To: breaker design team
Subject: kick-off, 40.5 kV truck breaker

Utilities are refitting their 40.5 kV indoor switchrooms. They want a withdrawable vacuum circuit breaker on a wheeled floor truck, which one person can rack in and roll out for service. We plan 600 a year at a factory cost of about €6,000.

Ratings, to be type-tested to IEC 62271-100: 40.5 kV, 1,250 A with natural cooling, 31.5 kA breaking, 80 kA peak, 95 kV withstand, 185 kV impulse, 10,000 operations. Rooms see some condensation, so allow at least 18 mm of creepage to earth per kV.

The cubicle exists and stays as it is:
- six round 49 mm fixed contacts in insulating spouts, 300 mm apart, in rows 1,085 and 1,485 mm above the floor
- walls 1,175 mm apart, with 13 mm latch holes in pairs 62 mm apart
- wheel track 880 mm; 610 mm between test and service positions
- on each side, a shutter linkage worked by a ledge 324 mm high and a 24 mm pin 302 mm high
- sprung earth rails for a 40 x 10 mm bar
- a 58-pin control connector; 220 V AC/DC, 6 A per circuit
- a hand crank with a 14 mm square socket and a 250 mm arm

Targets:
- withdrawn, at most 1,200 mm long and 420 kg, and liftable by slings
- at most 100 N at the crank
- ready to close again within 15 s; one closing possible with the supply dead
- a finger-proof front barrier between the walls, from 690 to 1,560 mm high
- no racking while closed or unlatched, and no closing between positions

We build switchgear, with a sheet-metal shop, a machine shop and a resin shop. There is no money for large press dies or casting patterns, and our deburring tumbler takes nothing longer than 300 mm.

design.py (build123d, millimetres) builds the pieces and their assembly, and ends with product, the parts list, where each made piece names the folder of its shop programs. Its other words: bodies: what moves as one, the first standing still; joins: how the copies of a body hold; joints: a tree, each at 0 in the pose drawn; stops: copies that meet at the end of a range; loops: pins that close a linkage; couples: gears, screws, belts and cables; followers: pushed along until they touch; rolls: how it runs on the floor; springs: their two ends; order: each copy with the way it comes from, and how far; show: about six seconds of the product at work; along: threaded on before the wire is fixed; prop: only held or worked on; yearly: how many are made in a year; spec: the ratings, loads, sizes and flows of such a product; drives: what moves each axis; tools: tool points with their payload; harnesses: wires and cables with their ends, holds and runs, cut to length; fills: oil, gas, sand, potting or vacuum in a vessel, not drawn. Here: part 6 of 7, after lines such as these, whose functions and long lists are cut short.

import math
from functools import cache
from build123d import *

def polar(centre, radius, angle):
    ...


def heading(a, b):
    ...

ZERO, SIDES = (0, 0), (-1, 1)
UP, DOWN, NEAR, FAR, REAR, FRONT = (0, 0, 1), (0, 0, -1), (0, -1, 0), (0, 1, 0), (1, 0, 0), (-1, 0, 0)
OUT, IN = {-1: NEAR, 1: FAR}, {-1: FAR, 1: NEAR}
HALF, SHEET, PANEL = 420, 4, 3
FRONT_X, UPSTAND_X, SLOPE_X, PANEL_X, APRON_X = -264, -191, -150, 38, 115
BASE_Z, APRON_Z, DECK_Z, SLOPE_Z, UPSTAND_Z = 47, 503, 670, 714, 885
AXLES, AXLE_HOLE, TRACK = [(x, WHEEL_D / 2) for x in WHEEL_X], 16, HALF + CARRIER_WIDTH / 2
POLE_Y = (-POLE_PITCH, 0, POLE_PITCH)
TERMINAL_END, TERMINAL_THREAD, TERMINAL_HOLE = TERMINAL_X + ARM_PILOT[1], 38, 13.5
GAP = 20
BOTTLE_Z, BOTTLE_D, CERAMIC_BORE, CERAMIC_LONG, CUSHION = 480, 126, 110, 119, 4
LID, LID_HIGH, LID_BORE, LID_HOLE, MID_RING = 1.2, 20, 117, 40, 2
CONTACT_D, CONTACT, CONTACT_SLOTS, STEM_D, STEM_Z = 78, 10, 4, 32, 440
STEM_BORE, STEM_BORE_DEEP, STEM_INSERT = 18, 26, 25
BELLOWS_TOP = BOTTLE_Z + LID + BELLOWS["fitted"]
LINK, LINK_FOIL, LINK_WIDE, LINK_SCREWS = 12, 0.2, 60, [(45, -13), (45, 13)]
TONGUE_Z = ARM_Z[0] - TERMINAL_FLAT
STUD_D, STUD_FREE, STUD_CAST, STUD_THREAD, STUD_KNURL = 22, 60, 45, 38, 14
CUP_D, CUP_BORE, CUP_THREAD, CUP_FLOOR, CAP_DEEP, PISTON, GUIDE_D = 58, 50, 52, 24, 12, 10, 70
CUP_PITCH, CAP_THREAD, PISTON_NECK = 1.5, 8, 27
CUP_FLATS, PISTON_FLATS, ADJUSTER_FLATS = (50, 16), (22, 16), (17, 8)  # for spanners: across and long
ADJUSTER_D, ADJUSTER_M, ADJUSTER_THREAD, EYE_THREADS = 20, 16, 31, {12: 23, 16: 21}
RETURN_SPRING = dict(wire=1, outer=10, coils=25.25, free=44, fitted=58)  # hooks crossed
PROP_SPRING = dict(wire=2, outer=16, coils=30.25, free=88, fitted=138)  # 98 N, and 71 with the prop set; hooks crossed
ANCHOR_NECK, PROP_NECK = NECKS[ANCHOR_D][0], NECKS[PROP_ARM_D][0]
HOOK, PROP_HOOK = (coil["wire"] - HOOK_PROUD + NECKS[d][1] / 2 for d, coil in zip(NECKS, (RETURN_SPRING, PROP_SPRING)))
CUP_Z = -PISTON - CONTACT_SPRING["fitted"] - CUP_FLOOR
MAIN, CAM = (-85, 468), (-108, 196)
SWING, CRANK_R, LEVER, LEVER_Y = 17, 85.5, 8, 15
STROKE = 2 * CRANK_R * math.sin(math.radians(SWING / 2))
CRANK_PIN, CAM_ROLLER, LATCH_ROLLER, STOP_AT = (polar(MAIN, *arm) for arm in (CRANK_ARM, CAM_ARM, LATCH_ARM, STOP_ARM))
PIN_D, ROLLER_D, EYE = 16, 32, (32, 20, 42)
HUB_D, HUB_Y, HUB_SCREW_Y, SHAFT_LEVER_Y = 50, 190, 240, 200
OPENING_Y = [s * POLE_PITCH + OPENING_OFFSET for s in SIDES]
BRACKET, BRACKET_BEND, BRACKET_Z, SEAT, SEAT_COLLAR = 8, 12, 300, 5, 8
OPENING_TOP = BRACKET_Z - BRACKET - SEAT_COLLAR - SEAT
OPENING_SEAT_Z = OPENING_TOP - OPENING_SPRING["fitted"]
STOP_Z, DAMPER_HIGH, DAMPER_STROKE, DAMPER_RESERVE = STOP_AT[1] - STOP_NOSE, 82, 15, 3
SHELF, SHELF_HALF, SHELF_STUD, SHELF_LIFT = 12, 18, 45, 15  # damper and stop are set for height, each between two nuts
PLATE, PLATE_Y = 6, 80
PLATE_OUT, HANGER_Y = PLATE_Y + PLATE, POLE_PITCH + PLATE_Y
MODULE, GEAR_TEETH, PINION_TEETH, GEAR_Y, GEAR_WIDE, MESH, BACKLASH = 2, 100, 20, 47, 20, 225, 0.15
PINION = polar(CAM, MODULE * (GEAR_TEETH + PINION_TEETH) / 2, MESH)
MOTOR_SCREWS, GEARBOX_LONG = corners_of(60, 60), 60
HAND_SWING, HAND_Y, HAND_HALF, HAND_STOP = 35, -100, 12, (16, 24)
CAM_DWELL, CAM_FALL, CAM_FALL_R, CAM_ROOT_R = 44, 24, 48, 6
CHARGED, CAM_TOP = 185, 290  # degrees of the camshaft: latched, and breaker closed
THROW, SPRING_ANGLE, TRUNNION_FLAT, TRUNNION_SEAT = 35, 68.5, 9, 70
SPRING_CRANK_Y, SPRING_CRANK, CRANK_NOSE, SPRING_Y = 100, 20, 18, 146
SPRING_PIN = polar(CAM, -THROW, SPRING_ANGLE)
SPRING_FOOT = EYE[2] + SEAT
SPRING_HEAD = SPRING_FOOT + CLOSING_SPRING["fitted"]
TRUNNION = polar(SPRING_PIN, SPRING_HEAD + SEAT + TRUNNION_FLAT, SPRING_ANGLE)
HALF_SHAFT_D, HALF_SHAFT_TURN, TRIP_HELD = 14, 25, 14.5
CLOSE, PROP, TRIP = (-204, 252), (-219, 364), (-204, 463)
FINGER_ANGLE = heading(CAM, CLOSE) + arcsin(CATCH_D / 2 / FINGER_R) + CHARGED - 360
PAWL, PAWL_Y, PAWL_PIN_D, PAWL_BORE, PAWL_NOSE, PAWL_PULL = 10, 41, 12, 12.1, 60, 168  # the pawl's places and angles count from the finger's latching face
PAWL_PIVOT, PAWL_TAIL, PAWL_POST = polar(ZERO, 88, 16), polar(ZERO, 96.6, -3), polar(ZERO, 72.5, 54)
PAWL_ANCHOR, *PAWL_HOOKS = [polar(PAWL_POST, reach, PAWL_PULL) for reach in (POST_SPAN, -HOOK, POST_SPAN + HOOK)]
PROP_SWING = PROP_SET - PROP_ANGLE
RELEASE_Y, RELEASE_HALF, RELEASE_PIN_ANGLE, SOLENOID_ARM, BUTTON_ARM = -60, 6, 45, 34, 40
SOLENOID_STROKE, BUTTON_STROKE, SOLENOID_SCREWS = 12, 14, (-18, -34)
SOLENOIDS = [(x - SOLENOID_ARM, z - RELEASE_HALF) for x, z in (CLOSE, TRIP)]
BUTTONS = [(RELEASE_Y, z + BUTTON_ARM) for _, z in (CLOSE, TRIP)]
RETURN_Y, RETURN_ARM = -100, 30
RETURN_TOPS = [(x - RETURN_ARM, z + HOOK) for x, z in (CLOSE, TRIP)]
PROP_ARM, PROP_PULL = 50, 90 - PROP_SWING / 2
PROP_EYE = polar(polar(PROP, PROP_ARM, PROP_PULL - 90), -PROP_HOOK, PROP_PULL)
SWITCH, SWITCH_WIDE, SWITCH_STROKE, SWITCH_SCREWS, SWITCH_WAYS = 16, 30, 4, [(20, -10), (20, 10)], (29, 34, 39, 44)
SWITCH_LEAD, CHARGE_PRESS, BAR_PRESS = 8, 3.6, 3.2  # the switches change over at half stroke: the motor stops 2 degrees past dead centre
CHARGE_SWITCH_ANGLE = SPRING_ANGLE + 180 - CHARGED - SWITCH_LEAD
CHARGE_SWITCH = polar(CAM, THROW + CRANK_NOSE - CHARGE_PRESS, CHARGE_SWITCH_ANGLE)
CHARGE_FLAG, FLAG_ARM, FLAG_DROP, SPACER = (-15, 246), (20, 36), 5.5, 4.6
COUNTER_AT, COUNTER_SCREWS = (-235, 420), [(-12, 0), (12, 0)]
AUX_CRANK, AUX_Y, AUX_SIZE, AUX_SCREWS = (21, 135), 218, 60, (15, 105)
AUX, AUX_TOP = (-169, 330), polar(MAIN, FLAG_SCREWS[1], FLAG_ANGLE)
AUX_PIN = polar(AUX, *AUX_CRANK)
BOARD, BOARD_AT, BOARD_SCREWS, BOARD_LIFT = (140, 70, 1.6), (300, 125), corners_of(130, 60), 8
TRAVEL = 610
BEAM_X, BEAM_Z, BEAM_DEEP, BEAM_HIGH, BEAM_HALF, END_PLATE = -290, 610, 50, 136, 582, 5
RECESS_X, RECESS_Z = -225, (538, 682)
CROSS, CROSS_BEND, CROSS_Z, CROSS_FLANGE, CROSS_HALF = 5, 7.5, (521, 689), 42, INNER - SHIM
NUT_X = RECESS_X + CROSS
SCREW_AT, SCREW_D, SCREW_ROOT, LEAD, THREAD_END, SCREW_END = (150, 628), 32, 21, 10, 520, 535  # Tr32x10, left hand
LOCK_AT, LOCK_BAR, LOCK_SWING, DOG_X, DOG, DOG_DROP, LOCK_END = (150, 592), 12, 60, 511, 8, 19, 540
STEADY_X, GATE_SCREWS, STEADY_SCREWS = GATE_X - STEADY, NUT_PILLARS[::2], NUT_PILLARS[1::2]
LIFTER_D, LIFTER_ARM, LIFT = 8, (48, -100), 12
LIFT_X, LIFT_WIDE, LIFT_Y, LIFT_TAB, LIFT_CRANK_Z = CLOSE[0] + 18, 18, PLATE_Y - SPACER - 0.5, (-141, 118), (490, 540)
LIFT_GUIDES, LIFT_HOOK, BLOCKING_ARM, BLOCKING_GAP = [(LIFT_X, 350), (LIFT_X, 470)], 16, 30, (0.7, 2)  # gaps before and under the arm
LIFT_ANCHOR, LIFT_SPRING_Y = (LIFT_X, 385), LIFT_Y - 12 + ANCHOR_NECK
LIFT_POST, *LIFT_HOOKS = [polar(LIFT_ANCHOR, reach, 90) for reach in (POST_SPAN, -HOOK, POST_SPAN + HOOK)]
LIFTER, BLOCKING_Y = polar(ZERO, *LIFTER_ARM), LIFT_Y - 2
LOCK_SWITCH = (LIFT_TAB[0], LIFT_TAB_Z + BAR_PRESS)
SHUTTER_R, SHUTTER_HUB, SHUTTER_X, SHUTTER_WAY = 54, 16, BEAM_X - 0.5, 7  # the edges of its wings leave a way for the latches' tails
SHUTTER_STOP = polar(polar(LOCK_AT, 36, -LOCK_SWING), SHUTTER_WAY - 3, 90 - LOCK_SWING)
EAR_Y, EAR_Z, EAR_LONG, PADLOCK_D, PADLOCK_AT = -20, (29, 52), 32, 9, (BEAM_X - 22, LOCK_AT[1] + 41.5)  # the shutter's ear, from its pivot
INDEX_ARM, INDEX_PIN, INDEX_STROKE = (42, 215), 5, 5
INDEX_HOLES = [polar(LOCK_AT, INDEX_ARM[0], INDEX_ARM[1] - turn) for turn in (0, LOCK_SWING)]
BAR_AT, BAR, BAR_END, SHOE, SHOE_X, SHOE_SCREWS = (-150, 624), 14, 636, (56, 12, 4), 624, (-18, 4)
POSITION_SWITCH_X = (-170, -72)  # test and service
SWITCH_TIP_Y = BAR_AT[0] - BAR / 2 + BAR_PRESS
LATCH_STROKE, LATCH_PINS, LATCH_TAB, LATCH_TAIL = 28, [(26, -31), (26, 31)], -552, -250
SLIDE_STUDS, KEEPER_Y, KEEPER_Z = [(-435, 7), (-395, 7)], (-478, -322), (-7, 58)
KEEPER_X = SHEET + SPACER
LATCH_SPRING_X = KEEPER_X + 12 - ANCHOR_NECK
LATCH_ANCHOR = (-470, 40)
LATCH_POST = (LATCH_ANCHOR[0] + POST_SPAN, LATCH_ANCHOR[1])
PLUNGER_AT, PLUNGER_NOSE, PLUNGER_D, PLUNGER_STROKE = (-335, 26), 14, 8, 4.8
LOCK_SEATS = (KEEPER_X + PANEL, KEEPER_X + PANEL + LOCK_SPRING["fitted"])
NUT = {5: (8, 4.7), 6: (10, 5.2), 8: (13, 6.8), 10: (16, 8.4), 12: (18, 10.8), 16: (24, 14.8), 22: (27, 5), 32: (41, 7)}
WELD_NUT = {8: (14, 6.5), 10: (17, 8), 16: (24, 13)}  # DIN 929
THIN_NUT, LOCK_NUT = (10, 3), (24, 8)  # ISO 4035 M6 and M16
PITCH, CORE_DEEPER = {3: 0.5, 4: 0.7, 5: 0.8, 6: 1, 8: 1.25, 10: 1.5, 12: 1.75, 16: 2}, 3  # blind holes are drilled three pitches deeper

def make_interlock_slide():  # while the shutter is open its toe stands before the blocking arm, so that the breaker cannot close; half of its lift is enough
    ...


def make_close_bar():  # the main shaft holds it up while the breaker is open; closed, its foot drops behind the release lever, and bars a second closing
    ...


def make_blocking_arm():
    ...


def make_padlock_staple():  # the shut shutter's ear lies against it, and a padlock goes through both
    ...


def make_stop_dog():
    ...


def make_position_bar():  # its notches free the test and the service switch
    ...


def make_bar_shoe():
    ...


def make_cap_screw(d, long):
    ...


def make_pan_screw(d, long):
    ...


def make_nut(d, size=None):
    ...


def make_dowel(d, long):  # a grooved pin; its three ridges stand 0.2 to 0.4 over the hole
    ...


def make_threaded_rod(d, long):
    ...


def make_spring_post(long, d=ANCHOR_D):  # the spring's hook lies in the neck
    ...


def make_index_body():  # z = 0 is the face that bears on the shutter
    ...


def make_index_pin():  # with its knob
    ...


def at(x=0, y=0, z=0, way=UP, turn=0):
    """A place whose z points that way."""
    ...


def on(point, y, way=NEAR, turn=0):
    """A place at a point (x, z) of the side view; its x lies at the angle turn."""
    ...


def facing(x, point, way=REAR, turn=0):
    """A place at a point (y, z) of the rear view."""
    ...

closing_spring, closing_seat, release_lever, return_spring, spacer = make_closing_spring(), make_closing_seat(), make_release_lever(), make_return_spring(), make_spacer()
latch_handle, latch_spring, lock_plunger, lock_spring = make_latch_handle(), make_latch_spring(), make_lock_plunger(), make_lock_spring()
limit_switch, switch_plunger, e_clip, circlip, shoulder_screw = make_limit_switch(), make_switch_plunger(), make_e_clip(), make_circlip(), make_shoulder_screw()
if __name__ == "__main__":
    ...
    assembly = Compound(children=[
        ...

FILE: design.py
        facing(BEAM_X + SHEET, SHUTTER_STOP, FRONT) * make_dowel(6, 12),  # Shutter stop-1
        on(ZERO, LOCK_AT[0] + EAR_Y - SHEET / 2) * make_padlock_staple(),  # Padlock staple-1
        facing(SHUTTER_X - SHEET, INDEX_HOLES[0], FRONT) * make_index_body(),  # Index body-1
        facing(SHUTTER_X - SHEET, INDEX_HOLES[0], FRONT) * make_index_pin(),  # Index pin-1
        Location() * make_interlock_slide(),  # Interlock slide-1
        Location() * make_close_bar(),  # Close bar-1
        *[on(point, s * PLATE_Y, IN[s]) * spacer for s in SIDES[::-1] for point in LIFT_GUIDES],  # Spacer
        *[on(point, s * (PLATE_Y - SPACER), IN[s]) * shoulder_screw for s in SIDES[::-1] for point in LIFT_GUIDES],  # Shoulder screw
        *[on(LIFT_POST, s * LIFT_Y, IN[s]) * make_spring_post(12) for s in SIDES],  # Lock post
        *[on(LIFT_ANCHOR, s * (LIFT_SPRING_Y + 22 - ANCHOR_NECK), IN[s]) * make_spring_post(22) for s in SIDES],  # Lock anchor
        *[at(LIFT_X, s * LIFT_SPRING_Y, LIFT_HOOKS[0][1]) * latch_spring for s in SIDES],  # Latch spring
        on(CLOSE, BLOCKING_Y, NEAR, -90) * make_blocking_arm(),  # Blocking arm-1
        at(CLOSE[0] - 12, BLOCKING_Y, CLOSE[1], REAR) * make_dowel(4, 24),  # Blocking pin-1
        facing(DOG_X, LOCK_AT) * make_stop_dog(),  # Stop dog-1
        *[facing(x, LOCK_AT, way) * make_nut(10) for x, way in ((SHUTTER_X - SHEET, FRONT), (DOG_X + DOG, REAR))],  # Bar nut
        at(DOG_X, LOCK_AT[0], LOCK_AT[1] - DOG_DROP, FRONT) * make_threaded_rod(6, 40),  # Dog stud-1
        at(DOG_X + DOG, LOCK_AT[0], LOCK_AT[1] - DOG_DROP, REAR) * make_nut(6),  # Dog nut-1
        at(0, *BAR_AT) * make_position_bar(),  # Position bar-1
        facing(BEAM_X, BAR_AT, FRONT) * make_cap_screw(8, 20),  # Bar screw-1
        at(SHOE_X, BAR_AT[0] + 2, BAR_AT[1] - BAR / 2) * make_bar_shoe(),  # Bar shoe-1
        *[at(SHOE_X + x, BAR_AT[0] + 2, BAR_AT[1] + BAR / 2) * make_pan_screw(4, 20) for x in SHOE_SCREWS],  # Shoe screw
    ])


# ---------------------------------------------------------------- product

S235, S355, FREE_CUTTING, C45, CASE_STEEL, ALLOY = ("mild steel S235", "structural steel S355", "free-cutting steel 11SMnPb30", "steel C45",
                                                    "case-hardening steel 16MnCr5", "alloy steel 42CrMo4")
GREY, ZINC, BLACK, SILVER, RED = "#c9d1dd paint", "zinc steel", "blackened steel", "silver", "#9a2a18 plastic"


def made(material, finish, *names, **more):
    return {name: {"folder": name.lower().replace(" ", "_"), "material": material, "finish": finish, **more} for name in names}


def bought(what, *names, **more):
    return {name: {"bought": what, **more} for name in names}


def thread(d, start, end, male=False, pitch=None):
    """A thread between two points, or between two heights on the piece's axis."""
    start, end = ([0, 0, v] if isinstance(v, (int, float)) else list(v) for v in (start, end))
    return {"male": male, "d": d, "pitch": pitch or PITCH[d], "from": start, "to": end}


def one(name, *numbers):
    return [f"{name}-{k}" for k in numbers or (1,)]


def run(name, count, lot=1):
    """The copies of one lot, where each lot (a side, a pole) has count of them."""
    return one(name, *range((lot - 1) * count + 1, lot * count + 1))


def joined(how, first, *others):
    return [[first, other, how] for other in others]


def put(copies, way=None, travel=40):
    copies = [copies] if isinstance(copies, str) else copies
    return {"put": copies, **({"from": list(way), "travel": travel} if way else {})}


def singly(copies, way, travel=40):
    return [put(copy, way, travel) for copy in copies]


def steered(copies, *moves):
    """Moves (way, travel), from its place outward."""
    return {**put(copies), "path": [[travel * v for v in way] for way, travel in moves]}


def swung(step, pivot, angle):
    return {**step, "turn": {"at": xyz(pivot), "axis": NEAR, "angle": angle}}


def group(name, *steps):
    return {"group": name, "steps": list(steps)}


def xyz(point, y=0):
    return [point[0], y, point[1]]


def in_beam(s, x, y, z):
    """A point of the near latch, or the same point of the far one."""
    return [BEAM_X + x, -s * y, BEAM_Z - s * z]


def toward(angle):
    return xyz(polar(ZERO, 1, angle))


def on_finger(point):
    """A point of the pawl's plane, from the stop finger's own (x, y)."""
    return xyz(polar(CAM, math.hypot(*point), heading(ZERO, point) + FINGER_ANGLE), PAWL_Y)


def joint(kind, name, place, axis, span=None, on="frame", **more):
    """A joint that moves the body of its own name."""
    return {"name": name, "type": kind, "on": on, "moves": name, "at": list(place), "axis": list(axis), **({"range": list(span)} if span else {}), **more}


def stop(name, value, first, second):
    return {"joint": name, "at": value, "between": [first, second]}


def spring(copy, first, start, second, end):
    return {"copy": copy, "from": [first, start], "to": [second, end]}


POLES = list(enumerate(POLE_Y, 1))
HANDS = [(1, -1, "Near"), (2, 1, "Far")]
CRANKS = {1: "Spring crank-1", 2: "Flag crank-1"}
WHEELS = list(enumerate([xyz(point, s * TRACK) for s in SIDES for point in AXLES], 1))

PIECES = {
    **made(S235, GREY, "Side plate", "Deck", "Rear panel", "Floor", "Gusset", "Shelf", "Panel rib", "Cover lug", "Cheek plate", "Carrier plate", "Near carrier", "Far carrier",
           "Near rail", "Far rail", "Near rail end", "Far rail end", "Near post", "Far post"),
    **made(S355, GREY, "Cross member"),
    **made("steel DC01", GREY, "Shield", "Window rim", "Front cover"),
    **made("steel DC01", ZINC, "Gear guard", "Gusset shim", "Cheek shim"),
    **made(S235, ZINC, "Beam end", "Latch slide", "Latch handle", "Thrust block", "Crank shutter", "Interlock lever", "Interlock tube", "Interlock gate", "Buffer block",
           "Bar shoe", "Switch bracket", "Control tray", "Switch link", "Position flag", "Charge flag", "Overtravel stop", "Hand lever", "Cam spacer", "Motor spacer",
           "Freewheel spacer", "Backstop spacer", "Near latch tail", "Far latch tail", "Padlock staple"),
    **made(S235, ZINC, "Stop dog", threads=[thread(6, (0, -DOG_DROP, 0), (0, -DOG_DROP, DOG))]),
    **made(S235, BLACK, "Slide keeper", "Mechanism plate", "Hanger", "Plate foot", "Spring bracket"),
    **made(S355, ZINC, "Beam", "Beam strip", "Interlock slide", "Close bar"),
    **made(S355, BLACK, "Main shaft", "Roller lever", "Crank hub", "Crank plate", "Shaft lever", "Big housing", "End housing", "Small housing", "Backstop arm"),
    **made(FREE_CUTTING, ZINC, "Rail spacer", "Shutter pin", "Plate pillar", "Nut pillar", "Lacing bar", "Hand stop", "Spacer", "Screw collar", "Motor coupling", "Opening seat", "Closing seat"),
    **made(C45, ZINC, "Wheel", "Wheel axle", "Lifting pin", "Latch pin", "Lock plunger", "Interlock bar", "Position bar"),
    **made(C45, "steel", "Lead screw"),
    **made(C45, BLACK, "Trunnion bar", "Spring crank", "Flag crank", "Charging gear", "Pinion shaft"),
    **made(ALLOY, BLACK, "Camshaft", "Prop shaft", "Spring pin", "Ratchet wheel", "Charging pawl"),
    **made(ALLOY, BLACK, "Rod eye", threads=[thread(ADJUSTER_M, (EYE[2], 0, 0), (EYE[2] - EYE_THREADS[ADJUSTER_M], 0, 0))]),
    **made(ALLOY, BLACK, "Opening eye", "Spring eye", threads=[thread(12, (EYE[2], 0, 0), (EYE[2] - EYE_THREADS[12], 0, 0))]),
    **made(C45, ZINC, "Spring rod", threads=[thread(12, 0, -20, True)]),
    **made(CASE_STEEL, BLACK, "Cam", "Roller", "Lever pin", "Crank pin", "Trip prop", "Stop finger", "Close shaft", "Trip shaft", "Pinion"),
    **made(C45, ZINC, "Release lever", "Blocking arm", "Screw stop"),
    **made("spring steel", BLACK, "Contact spring", "Opening spring", "Closing spring", "Prop spring", "Return spring", "Latch spring", "Lock spring"),
    **made("pine", "pine", "Side block", "End block"),
    **made("ABS", "black plastic", "Window frame"),
    **made("acrylic", "clear plastic", "Window pane", "Indicator pane"),
    **made("acetal (POM)", "black plastic", "Plug dock", "Cup guide"),
    **made("phenolic laminate", "brown plastic", "Screw steady"),
    **made("bronze CuSn12", "bronze", "Lead nut"),
    **made("phosphor bronze", "tin", "Earth wiper"),
    **made("FR4", "green plastic", "Control board"),
    **made("cast epoxy", RED, "Pole body", "Insulating rod"),
    **made("silicone", "#ad3418 plastic", "Boss cap"),
    **made("silicone", "#a53732 plastic", "Arm sleeve"),
    **made("silicone", "grey plastic", "Cushion"),
    **made("PA6", "white plastic", "Stem guide"),
    **made("ceramic Al2O3", "white ceramic", "Ceramic"),
    **made("brass C360", "brass", "Foot insert", "Terminal cap"),
    **made("copper ETP", SILVER, "Arm", "Arm head", "Tulip finger"),
    **made("laminated busbar copper", SILVER, "Flexible link"),
    **made("copper ETP", SILVER, "Lower terminal", "Upper terminal", threads=[thread(16, (TERMINAL_END, 0, 0), (TERMINAL_END - TERMINAL_THREAD, 0, 0))]),
    **made("copper ETP", "tin", "Earth bar"),
    **made("copper OFHC", "copper", "Fixed stem", "Moving stem", "Vapour shield", "Shield ring"),
    **made("copper-chromium contact", "copper", "Contact", "Moving contact"),
    **made("stainless steel 304", "stainless steel", "Bottle lid", "Bellows shield", "End shield", "Tulip ring"),
    **made("stainless steel 304", "stainless steel", "Stem insert", threads=[thread(12, 0, STEM_INSERT)]),
    **made("stainless steel 316L", "stainless steel", "Bellows"),
    **made(ALLOY, ZINC, "Rod stud", threads=[thread(12, 0, -STUD_THREAD, True)]),
    **made(ALLOY, BLACK, "Adjusting stud", threads=[thread(ADJUSTER_M, s * ADJUSTER_FLATS[1] / 2, s * (ADJUSTER_FLATS[1] / 2 + ADJUSTER_THREAD), True) for s in SIDES]),
    **made(C45, BLACK, "Spring piston", threads=[thread(12, 0, -STUD_THREAD)]),
    **made(C45, BLACK, "Spring cup", threads=[thread(CUP_THREAD, CAP_DEEP, 0, pitch=CUP_PITCH), thread(ADJUSTER_M, CUP_Z, CUP_Z + CUP_FLOOR)]),
    **made(C45, BLACK, "Cup cap", threads=[thread(CUP_THREAD, CAP_THREAD, 0, True, CUP_PITCH)]),

    # Bolts and rods are of class 8.8. In the mechanism, the push rods and the racking unit, threads without a lock nut get locking adhesive.
    # Gears, cam, latches, pins and lead screw are greased as they go in, the tulips with contact grease.
    **bought("ISO4017 M10x30", "Foot bolt"),
    **bought("ISO4017 M10x25", "Cheek bolt"),
    **bought("ISO4017 M10x20", "Spacer bolt", "Post bolt", "Plate bolt", "Hanger bolt", "Pillar bolt"),
    **bought("ISO4017 M10x16", "Earth bolt"),
    **bought("ISO4017 M8x30", "Block bolt"),
    **bought("ISO4017 M8x16", "Tray bolt", "Leg bolt", "Stop bolt"),
    **bought("ISO4017 M8x14", "Bracket bolt", "Floor bolt"),
    **bought("ISO4017 M6x25", "Keeper bolt"),
    **bought("ISO4017 M6x20", "Earth stud"),
    **bought("ISO4017 M6x16", "Overtravel screw"),
    **bought("ISO4762 M12x45", "Terminal screw"),
    **bought("ISO4762 M12x25", "Pole screw"),
    **bought("ISO4762 M10x20", "Carrier screw", "Rail bolt", finish=ZINC),
    **bought("ISO4762 M8x40", "Steady screw"),
    **bought("ISO4762 M8x30", "Link screw", "Gate screw"),
    **bought("ISO4762 M8x20", "Thrust screw", "Bar screw"),
    **bought("ISO4762 M8x16", "Shutter pin screw", finish=ZINC),
    **bought("ISO4762 M6x60", "Motor screw"),
    **bought("ISO4762 M6x30", "Buffer screw"),
    **bought("ISO4762 M6x20", "Handle screw"),
    **bought("ISO4762 M6x12", "Switch bracket screw"),
    **bought("ISO4762 M6x10", "Flag screw"),
    **bought("ISO4762 M4x22", "Switch screw"),
    **bought("ISO4762 M4x12", "Solenoid screw", "Counter screw"),
    **bought("ISO7045 M6x16", "Lacing screw"),
    **bought("ISO7045 M6x12", "Shield screw"),
    **bought("ISO7045 M6x10", "Cover screw"),
    **bought("ISO7045 M5x16", "Rectifier screw"),
    **bought("ISO7045 M5x12", "Hose clip screw"),
    **bought("ISO7045 M5x10", "Auxiliary screw"),
    **bought("ISO7045 M5x6", "DIN screw"),
    **bought("ISO7045 M4x20", "Shoe screw"),
    **bought("ISO7045 M4x14", "Dock screw"),
    **bought("ISO7045 M4x16", "Window screw"),
    **bought("ISO7045 M4x12", "Plug screw"),
    **bought("ISO7045 M4x6", "Wiper screw", "Guard screw"),
    **bought("ISO7045 M3x6", "Board screw"),
    **bought("TAPPING 4.2x22", "Block screw"),
    **bought("ISO4026 M8x8", "Hub screw"),
    **bought("ISO4032 M16", "Arm nut"),
    **bought("ISO4032 M12", "Opening nut", "Seat nut", "Shelf nut"),
    **bought("ISO4035 M16", "Eye nut"),
    **bought("thin hexagon nut M16, left hand", "Cup nut", material="steel", finish=ZINC, grams=20, threads=[thread(ADJUSTER_M, 0, LOCK_NUT[1])]),
    **bought("ISO4032 M10", "Carrier nut", "Post nut", "Bar nut"),
    **bought("ISO4032 M8", "Tray nut", "Pillar nut", "Latch nut"),
    **bought("ISO4032 M6", "Shield nut", "Keeper nut", "Dog nut", "Earth nut"),
    **bought("ISO4032 M5", "Hose clip nut"),
    **bought("ISO4035 M6", "Buffer nut"),
    **bought("CLINCH M6", "Bracket clinch nut"),
    **bought("CLINCH M5", "Tray clinch nut"),
    **bought("CLINCH M4", "Shield clinch nut", "Rim clinch nut", "Switch clinch nut"),
    **bought("weld nut DIN 929 M16", "Lifting nut", material=S235, finish=GREY, grams=29, threads=[thread(16, 0, WELD_NUT[16][1])]),
    **bought("weld nut DIN 929 M10", "Cheek nut", "Plate nut", "Hanger nut", material=S235, finish=GREY, grams=10, threads=[thread(10, 0, WELD_NUT[10][1])]),
    **bought("weld nut DIN 929 M8", "Leg nut", "Block nut", material=S235, finish=GREY, grams=6, threads=[thread(8, 0, WELD_NUT[8][1])]),
    **bought("thick washer DIN 7349 17x40x6", "Arm washer", material="steel", finish=ZINC, grams=48),
    **bought("thick washer DIN 7349 13x30x6", "Stem washer", material="steel", finish=ZINC, grams=27),
    **bought("ISO7089 M12", "Pole washer"),
    **bought("ISO7089 M8", "Block washer", "Leg washer", "Bracket washer", "Floor washer", "Plunger washer"),
    **bought("ISO7089 M6", "Earth washer", "Overtravel washer"),
    **bought("toothed lock washer DIN 6798 A 10.5", "Post washer", material="spring steel", finish=ZINC, grams=1),
    **bought("toothed lock washer DIN 6798 A 8.4", "Tray washer", material="spring steel", finish=ZINC, grams=0.7),
    **bought("toothed lock washer DIN 6798 A 6.4", "Shield washer", "Cover washer", material="spring steel", finish=ZINC, grams=0.3),
    **bought("conical washer DIN 6796 M8", "Link washer", material="spring steel", finish=ZINC, grams=3),
    **bought("conical washer DIN 6796 M12", "Stem disc", material="spring steel", finish=ZINC, grams=12),
    **bought("conical washer DIN 6796 M16", "Arm disc", material="spring steel", finish=ZINC, grams=30),
    **bought("toothed conical earthing washer M10, 10.2x22x1.6", "Earth disc", material="spring steel", finish=ZINC, grams=4),
    **bought("ROD M16x450", "Arm stud"),
    **bought("ROD M12x330", "Opening rod"),
    **bought("ROD M6x40", "Dog stud"),
    **bought("grooved pin ISO 8740 10x55", "Crank dowel", material="steel", finish="steel", grams=34),
    **bought("grooved pin ISO 8745 12x20", "Pawl pin", material="steel", finish="steel", grams=18),
    **bought("grooved pin ISO 8740 8x32", "Stop pin", material="steel", finish="steel", grams=13),
    **bought("grooved pin ISO 8740 8x65", "Bar lifter", material="steel", finish="steel", grams=26),
    **bought("grooved pin ISO 8740 8x35", "Lifter pin", material="steel", finish="steel", grams=14),
    **bought("grooved pin ISO 8740 8x30", "Ratchet pin", material="steel", finish="steel", grams=12),
    **bought("grooved pin ISO 8740 6x30", "Drive pin", material="steel", finish="steel", grams=7),
    **bought("grooved pin ISO 8740 6x20", "Flag rest", material="steel", finish="steel", grams=4),
    **bought("grooved pin ISO 8740 6x12", "Shutter stop", material="steel", finish="steel", grams=3),
    **bought("grooved pin ISO 8740 5x28", "Collar pin", material="steel", finish="steel", grams=4),
    **bought("grooved pin ISO 8740 4x24", "Release pin", "Blocking pin", material="steel", finish="steel", grams=2),
    **bought("grooved pin with neck 10x90", "Prop arm", material="steel", finish=ZINC, grams=54),
    **bought("grooved pin with neck 10x30", "Prop anchor", material="steel", finish=ZINC, grams=17),
    **bought("grooved pin with neck 4x45", "Return arm", material="steel", finish=ZINC, grams=4),
    **bought("grooved pin with neck 4x22", "Return anchor", "Shutter anchor", "Lock anchor", "Pawl post", material="steel", finish=ZINC, grams=2),
    **bought("grooved pin with neck 4x16", "Slide anchor", "Shutter post", "Pawl anchor", material="steel", finish=ZINC, grams=2),
    **bought("grooved pin with neck 4x12", "Keeper anchor", "Lock post", material="steel", finish=ZINC, grams=1),
    **bought("circlip DIN 471 70x2.5", "Guide clip", material="spring steel", finish=BLACK, grams=22, flexible=True),
    **bought("circlip DIN 471 20x1.2", "Freewheel clip", material="spring steel", finish=BLACK, grams=1.3, flexible=True),
    **bought("DIN6799 12", "Axle clip", "Lever clip", "Crank clip", "Eye clip"),
    **bought("DIN6799 6", "Plunger clip", "Link clip"),
    **bought("BEARING 6007", "Big outer ring", "Big inner ring"),
    **bought("BEARING 6006", "End outer ring", "End inner ring"),
    **bought("BEARING 6004", "Small outer ring", "Small inner ring"),
    **bought("needle cage K16x22x20", "Needle cage", material="steel", finish="steel", grams=17),
    **bought("one-way bearing CSK20PP 20x47x14, 50 Nm", "Motor freewheel", material="steel", finish="steel", grams=110),
    **bought("one-way bearing CSK20PP 20x47x14", "Freewheel outer ring", "Freewheel inner ring", material="steel", finish="steel", grams=55),
    **bought("one-way bearing CSK35PP 35x72x17, 175 Nm", "Backstop outer ring", "Backstop inner ring", material="steel", finish="steel", grams=150),
    **bought("wrapped bush 16x18x30", "Wheel bush", material="bronze", finish="bronze", grams=12),
    **bought("sintered bush 35x41x25", "Gear bush", material="bronze", finish="bronze", grams=62),
    **bought("flanged bush 10x12x7", "Latch bush", material="bronze", finish="bronze", grams=3),
    **bought("flanged bush 20x23x11.5", "Prop bush", "Thrust bush", material="bronze", finish="bronze", grams=12),
    **bought("flanged bush 25x28x11.5", "Trunnion bush", material="bronze", finish="bronze", grams=15),
    **bought("parallel key DIN 6885 B 10x8x16", "Cam key", material="steel", finish="steel", grams=10),
    **bought("parallel key DIN 6885 B 10x8x20", "Gear key", material="steel", finish="steel", grams=12),
    **bought("parallel key DIN 6885 B 10x6x32", "Backstop key", material="steel", finish="steel", grams=15),
    **bought("parallel key DIN 6885 B 8x5x14", "Arm key", material="steel", finish="steel", grams=4),
    **bought("parallel key DIN 6885 B 6x6x20", "Pinion key", material="steel", finish="steel", grams=6),
    **bought("parallel key DIN 6885 B 6x4x14", "Freewheel key", material="steel", finish="steel", grams=3),
    **bought("parallel key DIN 6885 B 3x3x10", "Ring key", material="steel", finish="steel", grams=0.7),
    **bought("shoulder screw 8x4 M6", "Shoulder screw", material="steel", finish=BLACK, grams=10, threads=[thread(6, 0, -11, True)]),
    **bought("shoulder screw 8x10 M6", "Tail screw", material="steel", finish=BLACK, grams=12, threads=[thread(6, 0, -11, True)]),
    **bought("indexing plunger M8, pin 5 x 5, spring return", "Index body", material="steel", finish=ZINC, grams=12, threads=[thread(8, 0, -SHEET, True)]),
    **bought("indexing plunger M8, pin 5 x 5, spring return", "Index pin", material="steel", finish="black plastic", grams=10),
    **bought("hexagon pillar M3x8", "Board pillar", material="brass", finish="brass", grams=2, threads=[thread(3, 0, -5, True), thread(3, BOARD_LIFT, 2)]),
    **bought("garter spring 1.2 x 6 x 66 free, stretched to 81, non-magnetic stainless", "Garter spring", material="stainless steel 304", finish="stainless steel", grams=23, flexible=True),
    **bought("zirconium getter ring 84x68", "Getter", material="stainless steel 304", finish="steel", grams=12),  # the steel carries the zirconium alloy
    **bought("worm gear motor 220 V DC 120 W, 30 Nm, 20 rpm", "Motor case", material="aluminium", finish="dark grey paint", grams=3400,
             threads=[thread(6, (*point, 0), (*point, 12)) for point in MOTOR_SCREWS]),
    **bought("worm gear motor 220 V DC 120 W, 30 Nm, 20 rpm", "Motor shaft", material="steel", finish="steel", grams=70),
    **bought("push solenoid 220 V DC 370 W, pulse duty, 12 mm, spring return", "Solenoid", material="steel", finish=ZINC, grams=480,
             threads=[thread(4, (0, -20, z), (0, -12, z)) for z in SOLENOID_SCREWS]),
    **bought("push solenoid 220 V DC 370 W, pulse duty, 12 mm, spring return", "Solenoid plunger", material="steel", finish="steel", grams=33),
    **bought("push button 22 mm with rod, spring return", "Button bezel", material="PA6", finish="black plastic", grams=14, threads=[thread(22, 0, -20, True, 1)]),
    **bought("push button 22 mm with rod, spring return", "On button", material="PA6", finish="green plastic", grams=9),
    **bought("push button 22 mm with rod, spring return", "Off button", material="PA6", finish="red plastic", grams=9),
    **bought("lock nut M22x1", "Button nut", material="PA6", finish="black plastic", grams=2, threads=[thread(22, 0, NUT[22][1], pitch=1)]),
    **bought("oil damper 32 x 18 mm stroke, 140 J, spring return", "Damper", material="steel", finish=BLACK, grams=380, threads=[thread(12, 0, -SHELF_STUD, True)]),
    **bought("oil damper 32 x 18 mm stroke, 140 J, spring return", "Damper plunger", material="steel", finish="chrome", grams=50),
    **bought("polyurethane buffer 32x20 M12, 95 Shore A", "Rubber stop", material="rubber PU", finish="black rubber", grams=70, threads=[thread(12, 0, -SHELF_STUD, True)]),
    **bought("polyurethane buffer 20x10 M6, 80 Shore A", "Prop buffer", material="rubber PU", finish="black rubber", grams=10, threads=[thread(6, 0, -18, True)]),
    **bought("plunger limit switch 250 V 5 A, 2 NO + 2 NC", "Limit switch", material="PA6", finish="black plastic", grams=35),
    **bought("plunger limit switch 250 V 5 A, 2 NO + 2 NC", "Switch plunger", material="steel", finish="steel", grams=6),
    **bought("rotary auxiliary switch 220 V 10 A, 7 NO + 7 NC", "Auxiliary switch", material="bakelite", finish="black plastic", grams=450,
             threads=[thread(5, (AUX_SIZE / 2, 0, z), (AUX_SIZE / 2 - 10, 0, z)) for z in AUX_SCREWS]),
    **bought("rotary auxiliary switch 220 V 10 A, 7 NO + 7 NC", "Auxiliary rotor", material="steel", finish=ZINC, grams=50),
    **bought("impulse counter 220 V 2 W", "Counter", material="ABS", finish="black plastic", grams=60, threads=[thread(4, (*point, 0), (*point, 8)) for point in COUNTER_SCREWS]),
    **bought("DIN rail 35x7.5", "DIN rail", material="steel", finish=ZINC, grams=60),
    **bought("terminal block 24-way 2.5 mm2 with rail clip", "Terminal strip", material="PA6", finish="grey plastic", grams=190),
    **bought("end clamp for DIN rail 35", "End clamp", material="PA6", finish="grey plastic", grams=10),
    **bought("bridge rectifier GBPC2510 in a moulded case, 1000 V 25 A, tabs 6.3", "Rectifier", material="cast epoxy", finish="black plastic", grams=18),
    **bought("heavy-duty control plug 58-pin", "Control plug", material="PA6", finish="#55555e plastic", grams=450),
    **bought("hose clip 28.5 with snap lid", "Hose clip", material="PA6", finish="black plastic", grams=10),
    **bought("snap bushing 16 x 6", "Snap bushing", material="PA6", finish="black plastic", grams=1),
    **bought("conduit gland M32", "Hose gland", material="PA6", finish="black plastic", grams=30, threads=[thread(32, 0, -12, True, 1.5)]),
    **bought("lock nut M32x1.5", "Gland nut", material="PA6", finish="black plastic", grams=5, threads=[thread(32, 0, NUT[32][1], pitch=1.5)]),
}

BODIES = {
    "frame": ["Deck-1"],
    **{f"wheel {k}": [f"Wheel-{k}", f"Wheel bush-{k}"] for k, _ in WHEELS},
    "racking": ["Beam-1", "Thrust block-1", "Shutter stop-1", "Padlock staple-1", "Position bar-1", "Bar screw-1", "Bar shoe-1", *one("Spacer", 2, 3, 4, 5), *run("Keeper bolt", 4), *run("Keeper nut", 4),
                *[copy for name in ("Beam end", "Beam strip", "Slide keeper", "Keeper anchor", "Thrust screw", "Thrust bush", "Shoe screw", "Lock spring", "Latch spring") for copy in run(name, 2)]],
    "lead screw": ["Lead screw-1", "Screw collar-1", "Collar pin-1", "Stop pin-1"],
    "crank shutter": ["Interlock bar-1", "Crank shutter-1", "Index body-1", "Stop dog-1", "Dog stud-1", "Dog nut-1", *run("Bar nut", 2)],
    "shutter catch": ["Index pin-1"],
    "interlock": ["Interlock lever-1", "Interlock tube-1", "Lifter pin-1"],
    "closing lock": ["Interlock slide-1", "Lock post-2"],
    "close bar": ["Close bar-1", "Lock post-1"],
    **{f"handle lock {k}": [f"Lock plunger-{k}", f"Plunger washer-{k}", f"Plunger clip-{k}"] for k in (1, 2)},
    **{f"latch {k}": [f"Latch slide-{k}", f"Latch handle-{k}", f"Slide anchor-{k}", f"{hand} latch tail-1", f"Tail screw-{k}",
                      *run("Latch pin", 2, k), *run("Latch nut", 2, k), *run("Handle screw", 2, k)] for k, _, hand in HANDS},
    "camshaft": ["Camshaft-1", "Cam-1", "Cam spacer-1", "Gear bush-1", "Stop finger-1", "Pawl pin-1", "Pawl anchor-1", "Return spring-3", "Cam key-1", "Gear key-1",
                 "Backstop key-1", "Backstop spacer-1", "Spring crank-1", "Flag crank-1", *one("Big inner ring", 3, 4),
                 *[copy for name in ("Backstop inner ring", "Crank dowel", "Spring pin", "Eye clip") for copy in run(name, 2)]],
    "pawl": ["Charging pawl-1", "Pawl post-1"],
    "charging gear": ["Charging gear-1", "Ratchet wheel-1", *run("Ratchet pin", 4)],
    # The motor's shaft, coupling and freewheel turn with the pinion only while the motor charges; by hand the pinion overruns them
    "pinion": ["Pinion shaft-1", "Pinion-1", "Motor freewheel-1", "Motor coupling-1", "Motor shaft-1", "Freewheel inner ring-1", "Drive pin-1", "Pinion key-1", "Ring key-2",
               "Freewheel clip-1", *[copy for name in ("Freewheel key", "Freewheel spacer", "Small inner ring") for copy in run(name, 2)]],
    "hand lever": ["Hand lever-1", "Freewheel outer ring-1", "Ring key-1"],
    "trunnion": ["Trunnion bar-1", *one("Closing seat", 3, 4)],
    **{f"closer {k}": [f"Spring eye-{k}", f"Spring rod-{k}", f"Closing seat-{k}", f"Closing spring-{k}"] for k in (1, 2)},
    # The two rollers also turn on their needles
    "main shaft": ["Main shaft-1", "Position flag-1", "Shoulder screw-2", "Bar lifter-1", *run("Crank plate", 4), *run("Hub screw", 2), *run("Lever pin", 3), *run("Lever clip", 3),
                   *[copy for name in ("Roller lever", "Crank hub", "Shaft lever", "Roller", "Needle cage", "Crank pin", "Crank clip", "Flag screw", "Big inner ring", "End inner ring")
                     for copy in run(name, 2)]],
    **{f"rod {k}": [f"{name}-{k}" for name in ("Spring cup", "Cup cap", "Contact spring", "Adjusting stud", "Cup nut", "Rod eye", "Eye nut")] for k, _ in POLES},
    **{f"contact {k}": [*run("Rod stud", 2, k), *[f"{name}-{2 * k - 1}" for name in ("Stem insert", "Stem washer", "Stem disc")],
                        *[f"{name}-{k}" for name in ("Moving contact", "Moving stem", "Bellows shield", "Insulating rod", "Spring piston")]] for k, _ in POLES},
    **{f"opener {k}": [f"Opening eye-{k}", f"Opening rod-{k}", f"Opening seat-{k}", f"Opening nut-{k}", *one("Seat nut", k, k + 2)] for k in (1, 2)},

    "prop": ["Prop shaft-1", "Trip prop-1", "Prop arm-1"],
    "close shaft": ["Close shaft-1", "Release lever-1", "Release pin-1", "Return arm-1", "Blocking arm-1", "Blocking pin-1"],
    "trip lever": ["Release lever-2", "Release pin-2"],
    "trip shaft": ["Trip shaft-1", "Return arm-2"],
    "close coil": ["Solenoid plunger-1"],
    "trip coil": ["Solenoid plunger-2"],
    "on button": ["On button-1"],
    "off button": ["Off button-1"],
    "damper": ["Damper plunger-1"],
    "charge flag": ["Charge flag-1"],
    "switch link": ["Switch link-1"],
    "auxiliary": ["Auxiliary rotor-1", "Link clip-1"],
    "charge switch": ["Switch plunger-1"],
    "test switch": ["Switch plunger-2"],
    "service switch": ["Switch plunger-3"],
    "lock switch": ["Switch plunger-4"],
}

JOINS = [
    *joined("weld", "Deck-1", *run("Side plate", 2), *run("Gusset", 6)),
    *joined("weld", "Rear panel-1", *run("Side plate", 2), *run("Shelf", 2), *run("Panel rib", 2), "Deck-1"),
    *joined("weld", "Floor-1", *run("Side plate", 2), *run("Panel rib", 2), "Rear panel-1"),
    *joined("weld", "Near carrier-1", "Block nut-1"),
    *joined("weld", "Cross member-1", *run("Cheek nut", 4)),
    *joined("weld", "Beam-1", *run("Beam end", 2), *run("Beam strip", 2), "Padlock staple-1"),
    *joined("weld", "Interlock lever-1", "Interlock tube-1"),
    *joined("weld", "Main shaft-1", *run("Roller lever", 2)),
    *joined("press", "Main shaft-1", *run("Big inner ring", 2), *run("End inner ring", 2)),
    *joined("press", "Roller lever-1", "Bar lifter-1"),
    *joined("press", "Stop finger-1", "Pawl pin-1", "Pawl anchor-1"),
    *joined("press", "Charging pawl-1", "Pawl post-1"),
    *joined("press", "Charging gear-1", *run("Ratchet pin", 4)),
    *joined("press", "Ratchet wheel-1", *run("Ratchet pin", 4)),
    *joined("press", "Camshaft-1", *one("Big inner ring", 3, 4), *run("Crank dowel", 2)),
    *joined("press", "Pinion shaft-1", *run("Small inner ring", 2)),
    *joined("snap", "Freewheel clip-1", "Pinion shaft-1"),
    *joined("press", "Motor coupling-1", "Motor freewheel-1", "Drive pin-1"),
    *joined("press", "Motor shaft-1", "Drive pin-1"),
    *joined("press", "Hand lever-1", "Freewheel outer ring-1"),
    *joined("press", "Mechanism plate-1", *run("Return anchor", 2), "Prop anchor-1", "Lock anchor-1"),
    *joined("press", "Window rim-1", *run("Rim clinch nut", 4)),
    *joined("press", "Shield-1", *run("Shield clinch nut", 4)),
    *joined("press", "Control tray-1", *run("Tray clinch nut", 5)),
    *joined("press", "Cross member-1", *run("Bracket clinch nut", 2)),
    *joined("press", "Switch bracket-1", *run("Switch clinch nut", 4)),
    *joined("press", "Mechanism plate-2", *run("Flag rest", 2), "Lock anchor-2"),
    *joined("press", "Close bar-1", "Lock post-1"),
    *joined("press", "Interlock slide-1", "Lock post-2"),
    *joined("press", "Lead screw-1", "Stop pin-1"),
    *joined("press", "Prop shaft-1", "Trip prop-1", "Prop arm-1"),
    *joined("press", "Close shaft-1", "Release pin-1", "Return arm-1"),
    *joined("press", "Trip shaft-1", "Return arm-2"),
    *joined("press", "Thrust block-1", *run("Thrust bush", 2)),
    *joined("press", "Collar pin-1", "Lead screw-1", "Screw collar-1"),
    *joined("press", "Beam-1", "Shutter stop-1"),
    *joined("press", "Interlock lever-1", "Lifter pin-1"),
    *joined("press", "Blocking pin-1", "Close shaft-1", "Blocking arm-1"),
    *joined("clamp", "DIN rail-1", "Terminal strip-1", *run("End clamp", 2)),
    *joined("glue", "Front cover-1", *run("Indicator pane", 3)),
    # Retaining compound keeps the sliding outer rings from creeping, and the freewheels' keys in their open keyways
    *[[f"{size} housing-{k}", f"{size} outer ring-{k}", "glue"] for size, count in (("Big", 4), ("End", 2), ("Small", 2)) for k in range(1, count + 1)],
    *joined("glue", "Hand lever-1", "Ring key-1"),
    *joined("glue", "Motor coupling-1", "Ring key-2"),
    *joined("glue", "Pinion shaft-1", "Freewheel key-2"),
    *[[f"Backstop arm-{k}", f"{name}-{k}", how] for k in (1, 2) for name, how in (("Arm key", "glue"), ("Backstop outer ring", "press"))],
    *[[f"Wheel-{k}", f"Wheel bush-{k}", "press"] for k, _ in WHEELS],
    *[[f"Arm-{k}", f"Arm sleeve-{k}", "press"] for k in range(1, 7)],  # sleeves and boss caps are stretched on
]
for k, s, hand in HANDS:
    JOINS += [
        *joined("weld", f"Side plate-{k}", *run("Cover lug", 2, k), *run("Lifting nut", 2, k)),
        *joined("weld", f"Gusset-{k + 2}", *run("Plate nut", 3, k)),
        *joined("weld", f"Gusset-{5 * k - 4}", *run("Hanger nut", 3, k)),
        *joined("weld", f"Panel rib-{k}", f"Shelf-{k}"),
        *joined("weld", f"Carrier plate-{k}", f"{hand} carrier-1"),
        *joined("weld", f"{hand} rail-1", f"{hand} rail end-1", *run("Leg nut", 2, k)),
        *joined("weld", f"Crank hub-{k}", *run("Crank plate", 2, k), f"Shaft lever-{k}"),
        *joined("press", f"Mechanism plate-{k}", *one("Big housing", k, k + 2), f"Small housing-{k}", *run("Latch bush", 2, k), f"Prop bush-{k}", f"Trunnion bush-{k}"),
        *joined("snap", f"Snap bushing-{k}", f"Mechanism plate-{k}"),
        *joined("press", f"Hanger-{k}", f"End housing-{k}"),
        *joined("press", CRANKS[k], f"Spring pin-{k}", f"Crank dowel-{k}"),
        *joined("press", f"Release lever-{k}", f"Release pin-{k}"),
        *joined("press", f"Slide keeper-{k}", f"Keeper anchor-{k}"),
        *joined("press", f"Latch slide-{k}", f"Slide anchor-{k}"),
    ]
for k, _ in POLES:
    low, high = 2 * k - 1, 2 * k
    JOINS += [
        *joined("braze", f"Shield ring-{k}", *run("Ceramic", 2, k), *run("Vapour shield", 2, k)),
        *joined("braze", f"Bottle lid-{low}", f"Ceramic-{low}", f"End shield-{low}", f"Bellows-{k}"),  # the bellows' other end is brazed to the bellows shield, which moves
        *joined("braze", f"Bottle lid-{high}", f"Ceramic-{high}", f"End shield-{high}", f"Fixed stem-{k}"),
        *joined("weld", f"End shield-{high}", f"Getter-{k}"),
        *joined("braze", f"Fixed stem-{k}", f"Contact-{k}", f"Stem insert-{high}"),
        *joined("braze", f"Moving stem-{k}", f"Moving contact-{k}", f"Stem insert-{low}", f"Bellows shield-{k}"),
        *joined("snap", f"Guide clip-{k}", f"Cup guide-{k}"),
        *joined("glue", f"Bottle lid-{low}", f"Stem guide-{k}"),  # holds and seals it for casting
        *joined("press", f"Upper terminal-{k}", f"Terminal cap-{k}"),
        *joined("press", f"Pole body-{k}", *run("Boss cap", 2, k)),
        *joined("overmould", f"Cushion-{k}", *run("Ceramic", 2, k), *run("Bottle lid", 2, k), f"Shield ring-{k}", f"Fixed stem-{k}", f"Stem guide-{k}"),
        *joined("overmould", f"Pole body-{k}", f"Cushion-{k}", f"Lower terminal-{k}", f"Upper terminal-{k}", f"Terminal cap-{k}", f"Fixed stem-{k}",
                f"Stem guide-{k}", *run("Foot insert", 4, k)),
        *joined("overmould", f"Insulating rod-{k}", *run("Rod stud", 2, k)),
    ]

CLOSED = {"close coil": SOLENOID_STROKE, "camshaft": CAM_TOP + CAM_DWELL / 2}
JOINTS = [
    *[joint("hinge", f"wheel {k}", place, FAR) for k, place in WHEELS],
    joint("slide", "racking", (NUT_X, *SCREW_AT), FRONT, (0, TRAVEL)),  # the beam is latched in the cubicle, and it is the truck that moves
    joint("hinge", "lead screw", (RECESS_X, *SCREW_AT), REAR, (0, 360 * TRAVEL / LEAD), on="racking", after={"crank shutter": LOCK_SWING}),
    joint("hinge", "crank shutter", (RECESS_X, *LOCK_AT), FRONT, (0, LOCK_SWING), on="racking", holds_by=["Index pin-1", "Beam-1"],
          after={"shutter catch": INDEX_STROKE, "latch 1": 0, "latch 2": 0}),
    joint("slide", "shutter catch", (SHUTTER_X, *INDEX_HOLES[0]), FRONT, (0, INDEX_STROKE), on="crank shutter"),
    joint("slide", "interlock", (STEADY_X - LEVER / 2, *LOCK_AT), REAR, (0, TRAVEL), on="crank shutter"),
    *[joint("slide", f"latch {k}", (BEAM_X + SHEET, -s * SLIDE_STUDS[0][0], BEAM_Z), IN[s], (0, LATCH_STROKE), on="racking", after={"lead screw": 0, "crank shutter": 0}) for k, s, _ in HANDS],
    *[joint("slide", f"handle lock {k}", in_beam(s, KEEPER_X, *PLUNGER_AT), REAR, (0, PLUNGER_STROKE), on="racking") for k, s, _ in HANDS],
    joint("slide", "closing lock", xyz(LIFT_GUIDES[0], LIFT_Y - PANEL / 2), UP, (0, LIFT)),
    joint("slide", "close bar", xyz(LIFT_GUIDES[0], PANEL / 2 - LIFT_Y), DOWN, (0, LIFT)),
    joint("hinge", "camshaft", xyz(CAM), FAR, after={"close coil": SOLENOID_STROKE}),  # free as far as charged; the on button releases it as well
    joint("hinge", "pawl", on_finger(PAWL_PIVOT), FAR, (0, 8), on="camshaft"),
    joint("hinge", "charging gear", xyz(CAM, GEAR_Y + GEAR_WIDE / 2), FAR),
    joint("hinge", "pinion", xyz(PINION), FAR),
    joint("hinge", "hand lever", xyz(PINION, HAND_Y), FAR, (0, HAND_SWING), holds_by="hand"),  # its freewheel turns the pinion on the down stroke only, so it is no couple
    joint("hinge", "trunnion", xyz(TRUNNION), FAR, (-9, 9)),
    *[joint("slide", f"closer {k}", xyz(TRUNNION, s * SPRING_Y), toward(SPRING_ANGLE), (0, 2 * THROW), on="trunnion") for k, s, _ in HANDS],
    joint("hinge", "main shaft", xyz(MAIN), NEAR, (0, SWING)),
    *[joint("slide", f"rod {k}", (0, y, DECK_Z), UP, (0, STROKE)) for k, y in POLES],
    *[joint("slide", f"contact {k}", (0, y, DECK_Z + BOTTLE_Z), UP, (0, GAP)) for k, y in POLES],
    *[joint("slide", f"opener {k}", (0, y, BRACKET_Z), UP, (0, STROKE)) for k, y in enumerate(OPENING_Y, 1)],
    joint("hinge", "prop", xyz(PROP), NEAR, (0, PROP_SWING), after=CLOSED),  # its spring sets it within 8 of the cam's 12 ms of dwell, and it alone holds the breaker closed
    joint("hinge", "close shaft", xyz(CLOSE), FAR, (0, HALF_SHAFT_TURN)),
    joint("hinge", "trip lever", xyz(TRIP, RELEASE_Y), FAR, (0, HALF_SHAFT_TURN)),
    joint("hinge", "trip shaft", xyz(TRIP), FAR, (-TRIP_HELD, HALF_SHAFT_TURN - TRIP_HELD)),
    *[joint("slide", name, xyz(point, RELEASE_Y), UP, (0, SOLENOID_STROKE)) for name, point in zip(("close coil", "trip coil"), SOLENOIDS)],
    *[joint("slide", name, (FRONT_X, *point), REAR, (0, BUTTON_STROKE)) for name, point in zip(("on button", "off button"), BUTTONS)],
    joint("slide", "damper", (STOP_AT[0], -SHAFT_LEVER_Y, STOP_Z), UP, (0, DAMPER_STROKE)),
    joint("hinge", "charge flag", xyz(CHARGE_FLAG, PLATE_OUT + SPACER + 2), NEAR, (0, FLAG_DROP)),
    joint("hinge", "switch link", xyz(AUX_TOP, SHAFT_LEVER_Y + 6), NEAR, (-20, 2), on="main shaft"),
    joint("hinge", "auxiliary", xyz(AUX, AUX_Y), NEAR, (0, 90)),
    joint("slide", "charge switch", xyz(CHARGE_SWITCH, -PLATE_OUT - SWITCH / 2), toward(CHARGE_SWITCH_ANGLE), (0, SWITCH_STROKE)),
    joint("slide", "test switch", (POSITION_SWITCH_X[0], SWITCH_TIP_Y, BAR_AT[1]), NEAR, (0, SWITCH_STROKE)),
    joint("slide", "service switch", (POSITION_SWITCH_X[1], SWITCH_TIP_Y, BAR_AT[1]), NEAR, (-BAR_PRESS, SWITCH_STROKE - BAR_PRESS)),
    joint("slide", "lock switch", xyz(LOCK_SWITCH, PLATE_OUT + SWITCH / 2), DOWN, (-BAR_PRESS, SWITCH_STROKE - BAR_PRESS)),
]

STOPS = [
    stop("racking", 0, "Thrust block-1", "Cross member-1"),
    stop("racking", TRAVEL, "Stop pin-1", "Screw stop-1"),
    stop("crank shutter", LOCK_SWING, "Crank shutter-1", "Shutter stop-1"),
    stop("crank shutter", 0, "Crank shutter-1", "Padlock staple-1"),
    stop("closing lock", 0, "Interlock slide-1", "Shoulder screw-3"),
    stop("close bar", LIFT, "Close bar-1", "Shoulder screw-5"),
    *[stop(f"handle lock {k}", PLUNGER_STROKE, f"Lock plunger-{k}", f"Slide keeper-{k}") for k in (1, 2)],
    stop("main shaft", 0, "Shaft lever-2", "Rubber stop-1"),
    stop("prop", PROP_SWING, "Prop arm-1", "Prop buffer-2"),
    stop("hand lever", 0, "Hand lever-1", "Hand stop-1"),
    stop("hand lever", HAND_SWING, "Hand lever-1", "Hand stop-2"),
    stop("charge flag", FLAG_DROP, "Charge flag-1", "Flag rest-1"),
    *[stop(f"latch {k}", value, f"Latch slide-{k}", f"Spacer-{2 * k + n}") for k in (1, 2) for value, n in ((0, 1), (LATCH_STROKE, 0))],
    *[stop(f"contact {k}", GAP, f"Moving contact-{k}", f"Contact-{k}") for k, _ in POLES],
]

LOOPS = [
    {"between": ["interlock", "frame"], "at": [NUT_X - CROSS / 2, *LOCK_AT], "axis": REAR},
    *[{"between": [f"closer {k}", "camshaft"], "at": xyz(SPRING_PIN, s * SPRING_Y), "axis": FAR} for k, s, _ in HANDS],
    *[{"between": [f"rod {k}", "main shaft"], "type": "slot", "along": REAR, "at": xyz(CRANK_PIN, y), "axis": FAR} for k, y in POLES],
    *[{"between": [f"opener {k}", "main shaft"], "type": "slot", "along": REAR, "at": xyz(CRANK_PIN, y), "axis": FAR} for k, y in enumerate(OPENING_Y, 1)],
    {"between": ["switch link", "auxiliary"], "at": xyz(AUX_PIN, SHAFT_LEVER_Y + 6), "axis": FAR},
]

FOLLOWERS = [
    {"joint": "close shaft", "between": ["Release lever-1", "Solenoid plunger-1", "On button-1"], "toward": -1},
    {"joint": "trip lever", "between": ["Release lever-2", "Solenoid plunger-2", "Off button-1"], "toward": -1},
    {"joint": "trip shaft", "between": ["Trip shaft-1", "Release pin-2", "Trip prop-1"], "toward": -1},
    {"joint": "main shaft", "between": ["Roller-1", "Cam-1"], "toward": -1},
    *[{"joint": f"contact {k}", "between": [f"Spring piston-{k}", f"Cup cap-{k}"], "toward": 1} for k, _ in POLES],
    {"joint": "damper", "between": ["Damper plunger-1", "Shaft lever-1"], "toward": 1},
    {"joint": "charge flag", "between": ["Charge flag-1", "Flag crank-1", "Flag rest-1"], "toward": 1},
    {"joint": "pawl", "between": ["Charging pawl-1", "Ratchet wheel-1", "Close shaft-1"], "toward": -1},
    {"joint": "close bar", "between": ["Close bar-1", "Bar lifter-1", "Release lever-1", "Shoulder screw-5"], "toward": 1},
    {"joint": "charge switch", "between": ["Switch plunger-1", "Spring crank-1"], "toward": -1},
    {"joint": "closing lock", "between": ["Interlock slide-1", "Lifter pin-1", "Shoulder screw-3"], "toward": -1},
    *[{"joint": f"handle lock {k}", "between": [f"Lock plunger-{k}", "Cross member-1", f"Slide keeper-{k}"], "toward": 1} for k in (1, 2)],
    {"joint": "test switch", "between": ["Switch plunger-2", "Position bar-1"], "toward": -1},
    {"joint": "service switch", "between": ["Switch plunger-3", "Position bar-1"], "toward": -1},
    {"joint": "lock switch", "between": ["Switch plunger-4", "Interlock slide-1"], "toward": -1},
]

SPRINGS = [
    *[spring(f"Closing spring-{k}", f"closer {k}", xyz(polar(SPRING_PIN, SPRING_FOOT, SPRING_ANGLE), s * SPRING_Y),
             "trunnion", xyz(polar(SPRING_PIN, SPRING_HEAD, SPRING_ANGLE), s * SPRING_Y)) for k, s, _ in HANDS],
    *[spring(f"Opening spring-{k}", f"opener {k}", [0, y, OPENING_SEAT_Z], "frame", [0, y, OPENING_TOP]) for k, y in enumerate(OPENING_Y, 1)],
    *[spring(f"Contact spring-{k}", f"rod {k}", [0, y, DECK_Z + CUP_Z + CUP_FLOOR], f"contact {k}", [0, y, DECK_Z - PISTON]) for k, y in POLES],
    # Bellows and flexible links are fast at both ends and flex between them, but do no work as springs
    *[spring(f"Bellows-{k}", "frame", [0, y, DECK_Z + BOTTLE_Z + LID], f"contact {k}", [0, y, DECK_Z + BELLOWS_TOP]) for k, y in POLES],
    *[spring(f"Flexible link-{k}", "frame", [LINK_SCREWS[0][0], y, DECK_Z + TONGUE_Z], f"contact {k}", [STEM_D / 2 - 2, y, DECK_Z + STEM_Z]) for k, y in POLES],
    *[spring(f"Return spring-{k}", body, [x, RETURN_Y, z], "frame", [x, RETURN_Y, z - RETURN_SPRING["fitted"]])
      for k, (body, (x, z)) in enumerate(zip(("close shaft", "trip shaft"), RETURN_TOPS), 1)],
    spring("Return spring-3", "pawl", on_finger(PAWL_HOOKS[0]), "camshaft", on_finger(PAWL_HOOKS[1])),
    *[spring(f"Latch spring-{k + 2}", "frame", xyz(LIFT_HOOKS[0], s * LIFT_SPRING_Y), body, xyz(LIFT_HOOKS[1], s * LIFT_SPRING_Y))
      for (k, s, _), body in zip(HANDS, ("close bar", "closing lock"))],
    spring("Prop spring-1", "prop", xyz(PROP_EYE, RETURN_Y), "frame", xyz(polar(PROP_EYE, PROP_SPRING["fitted"], PROP_PULL), RETURN_Y)),
    *[spring(f"Latch spring-{k}", "racking", in_beam(s, LATCH_SPRING_X, LATCH_ANCHOR[0] - HOOK, LATCH_ANCHOR[1]),
             f"latch {k}", in_beam(s, LATCH_SPRING_X, LATCH_POST[0] + HOOK, LATCH_POST[1])) for k, s, _ in HANDS],
    *[spring(f"Lock spring-{k}", "racking", in_beam(s, LOCK_SEATS[0], *PLUNGER_AT), f"handle lock {k}", in_beam(s, LOCK_SEATS[1], *PLUNGER_AT)) for k, s, _ in HANDS],
]


def bearing(size, k, way, travel=40):
    """Pressed on by its inner ring."""
    return put([f"{size} outer ring-{k}", f"{size} inner ring-{k}"], way, travel)
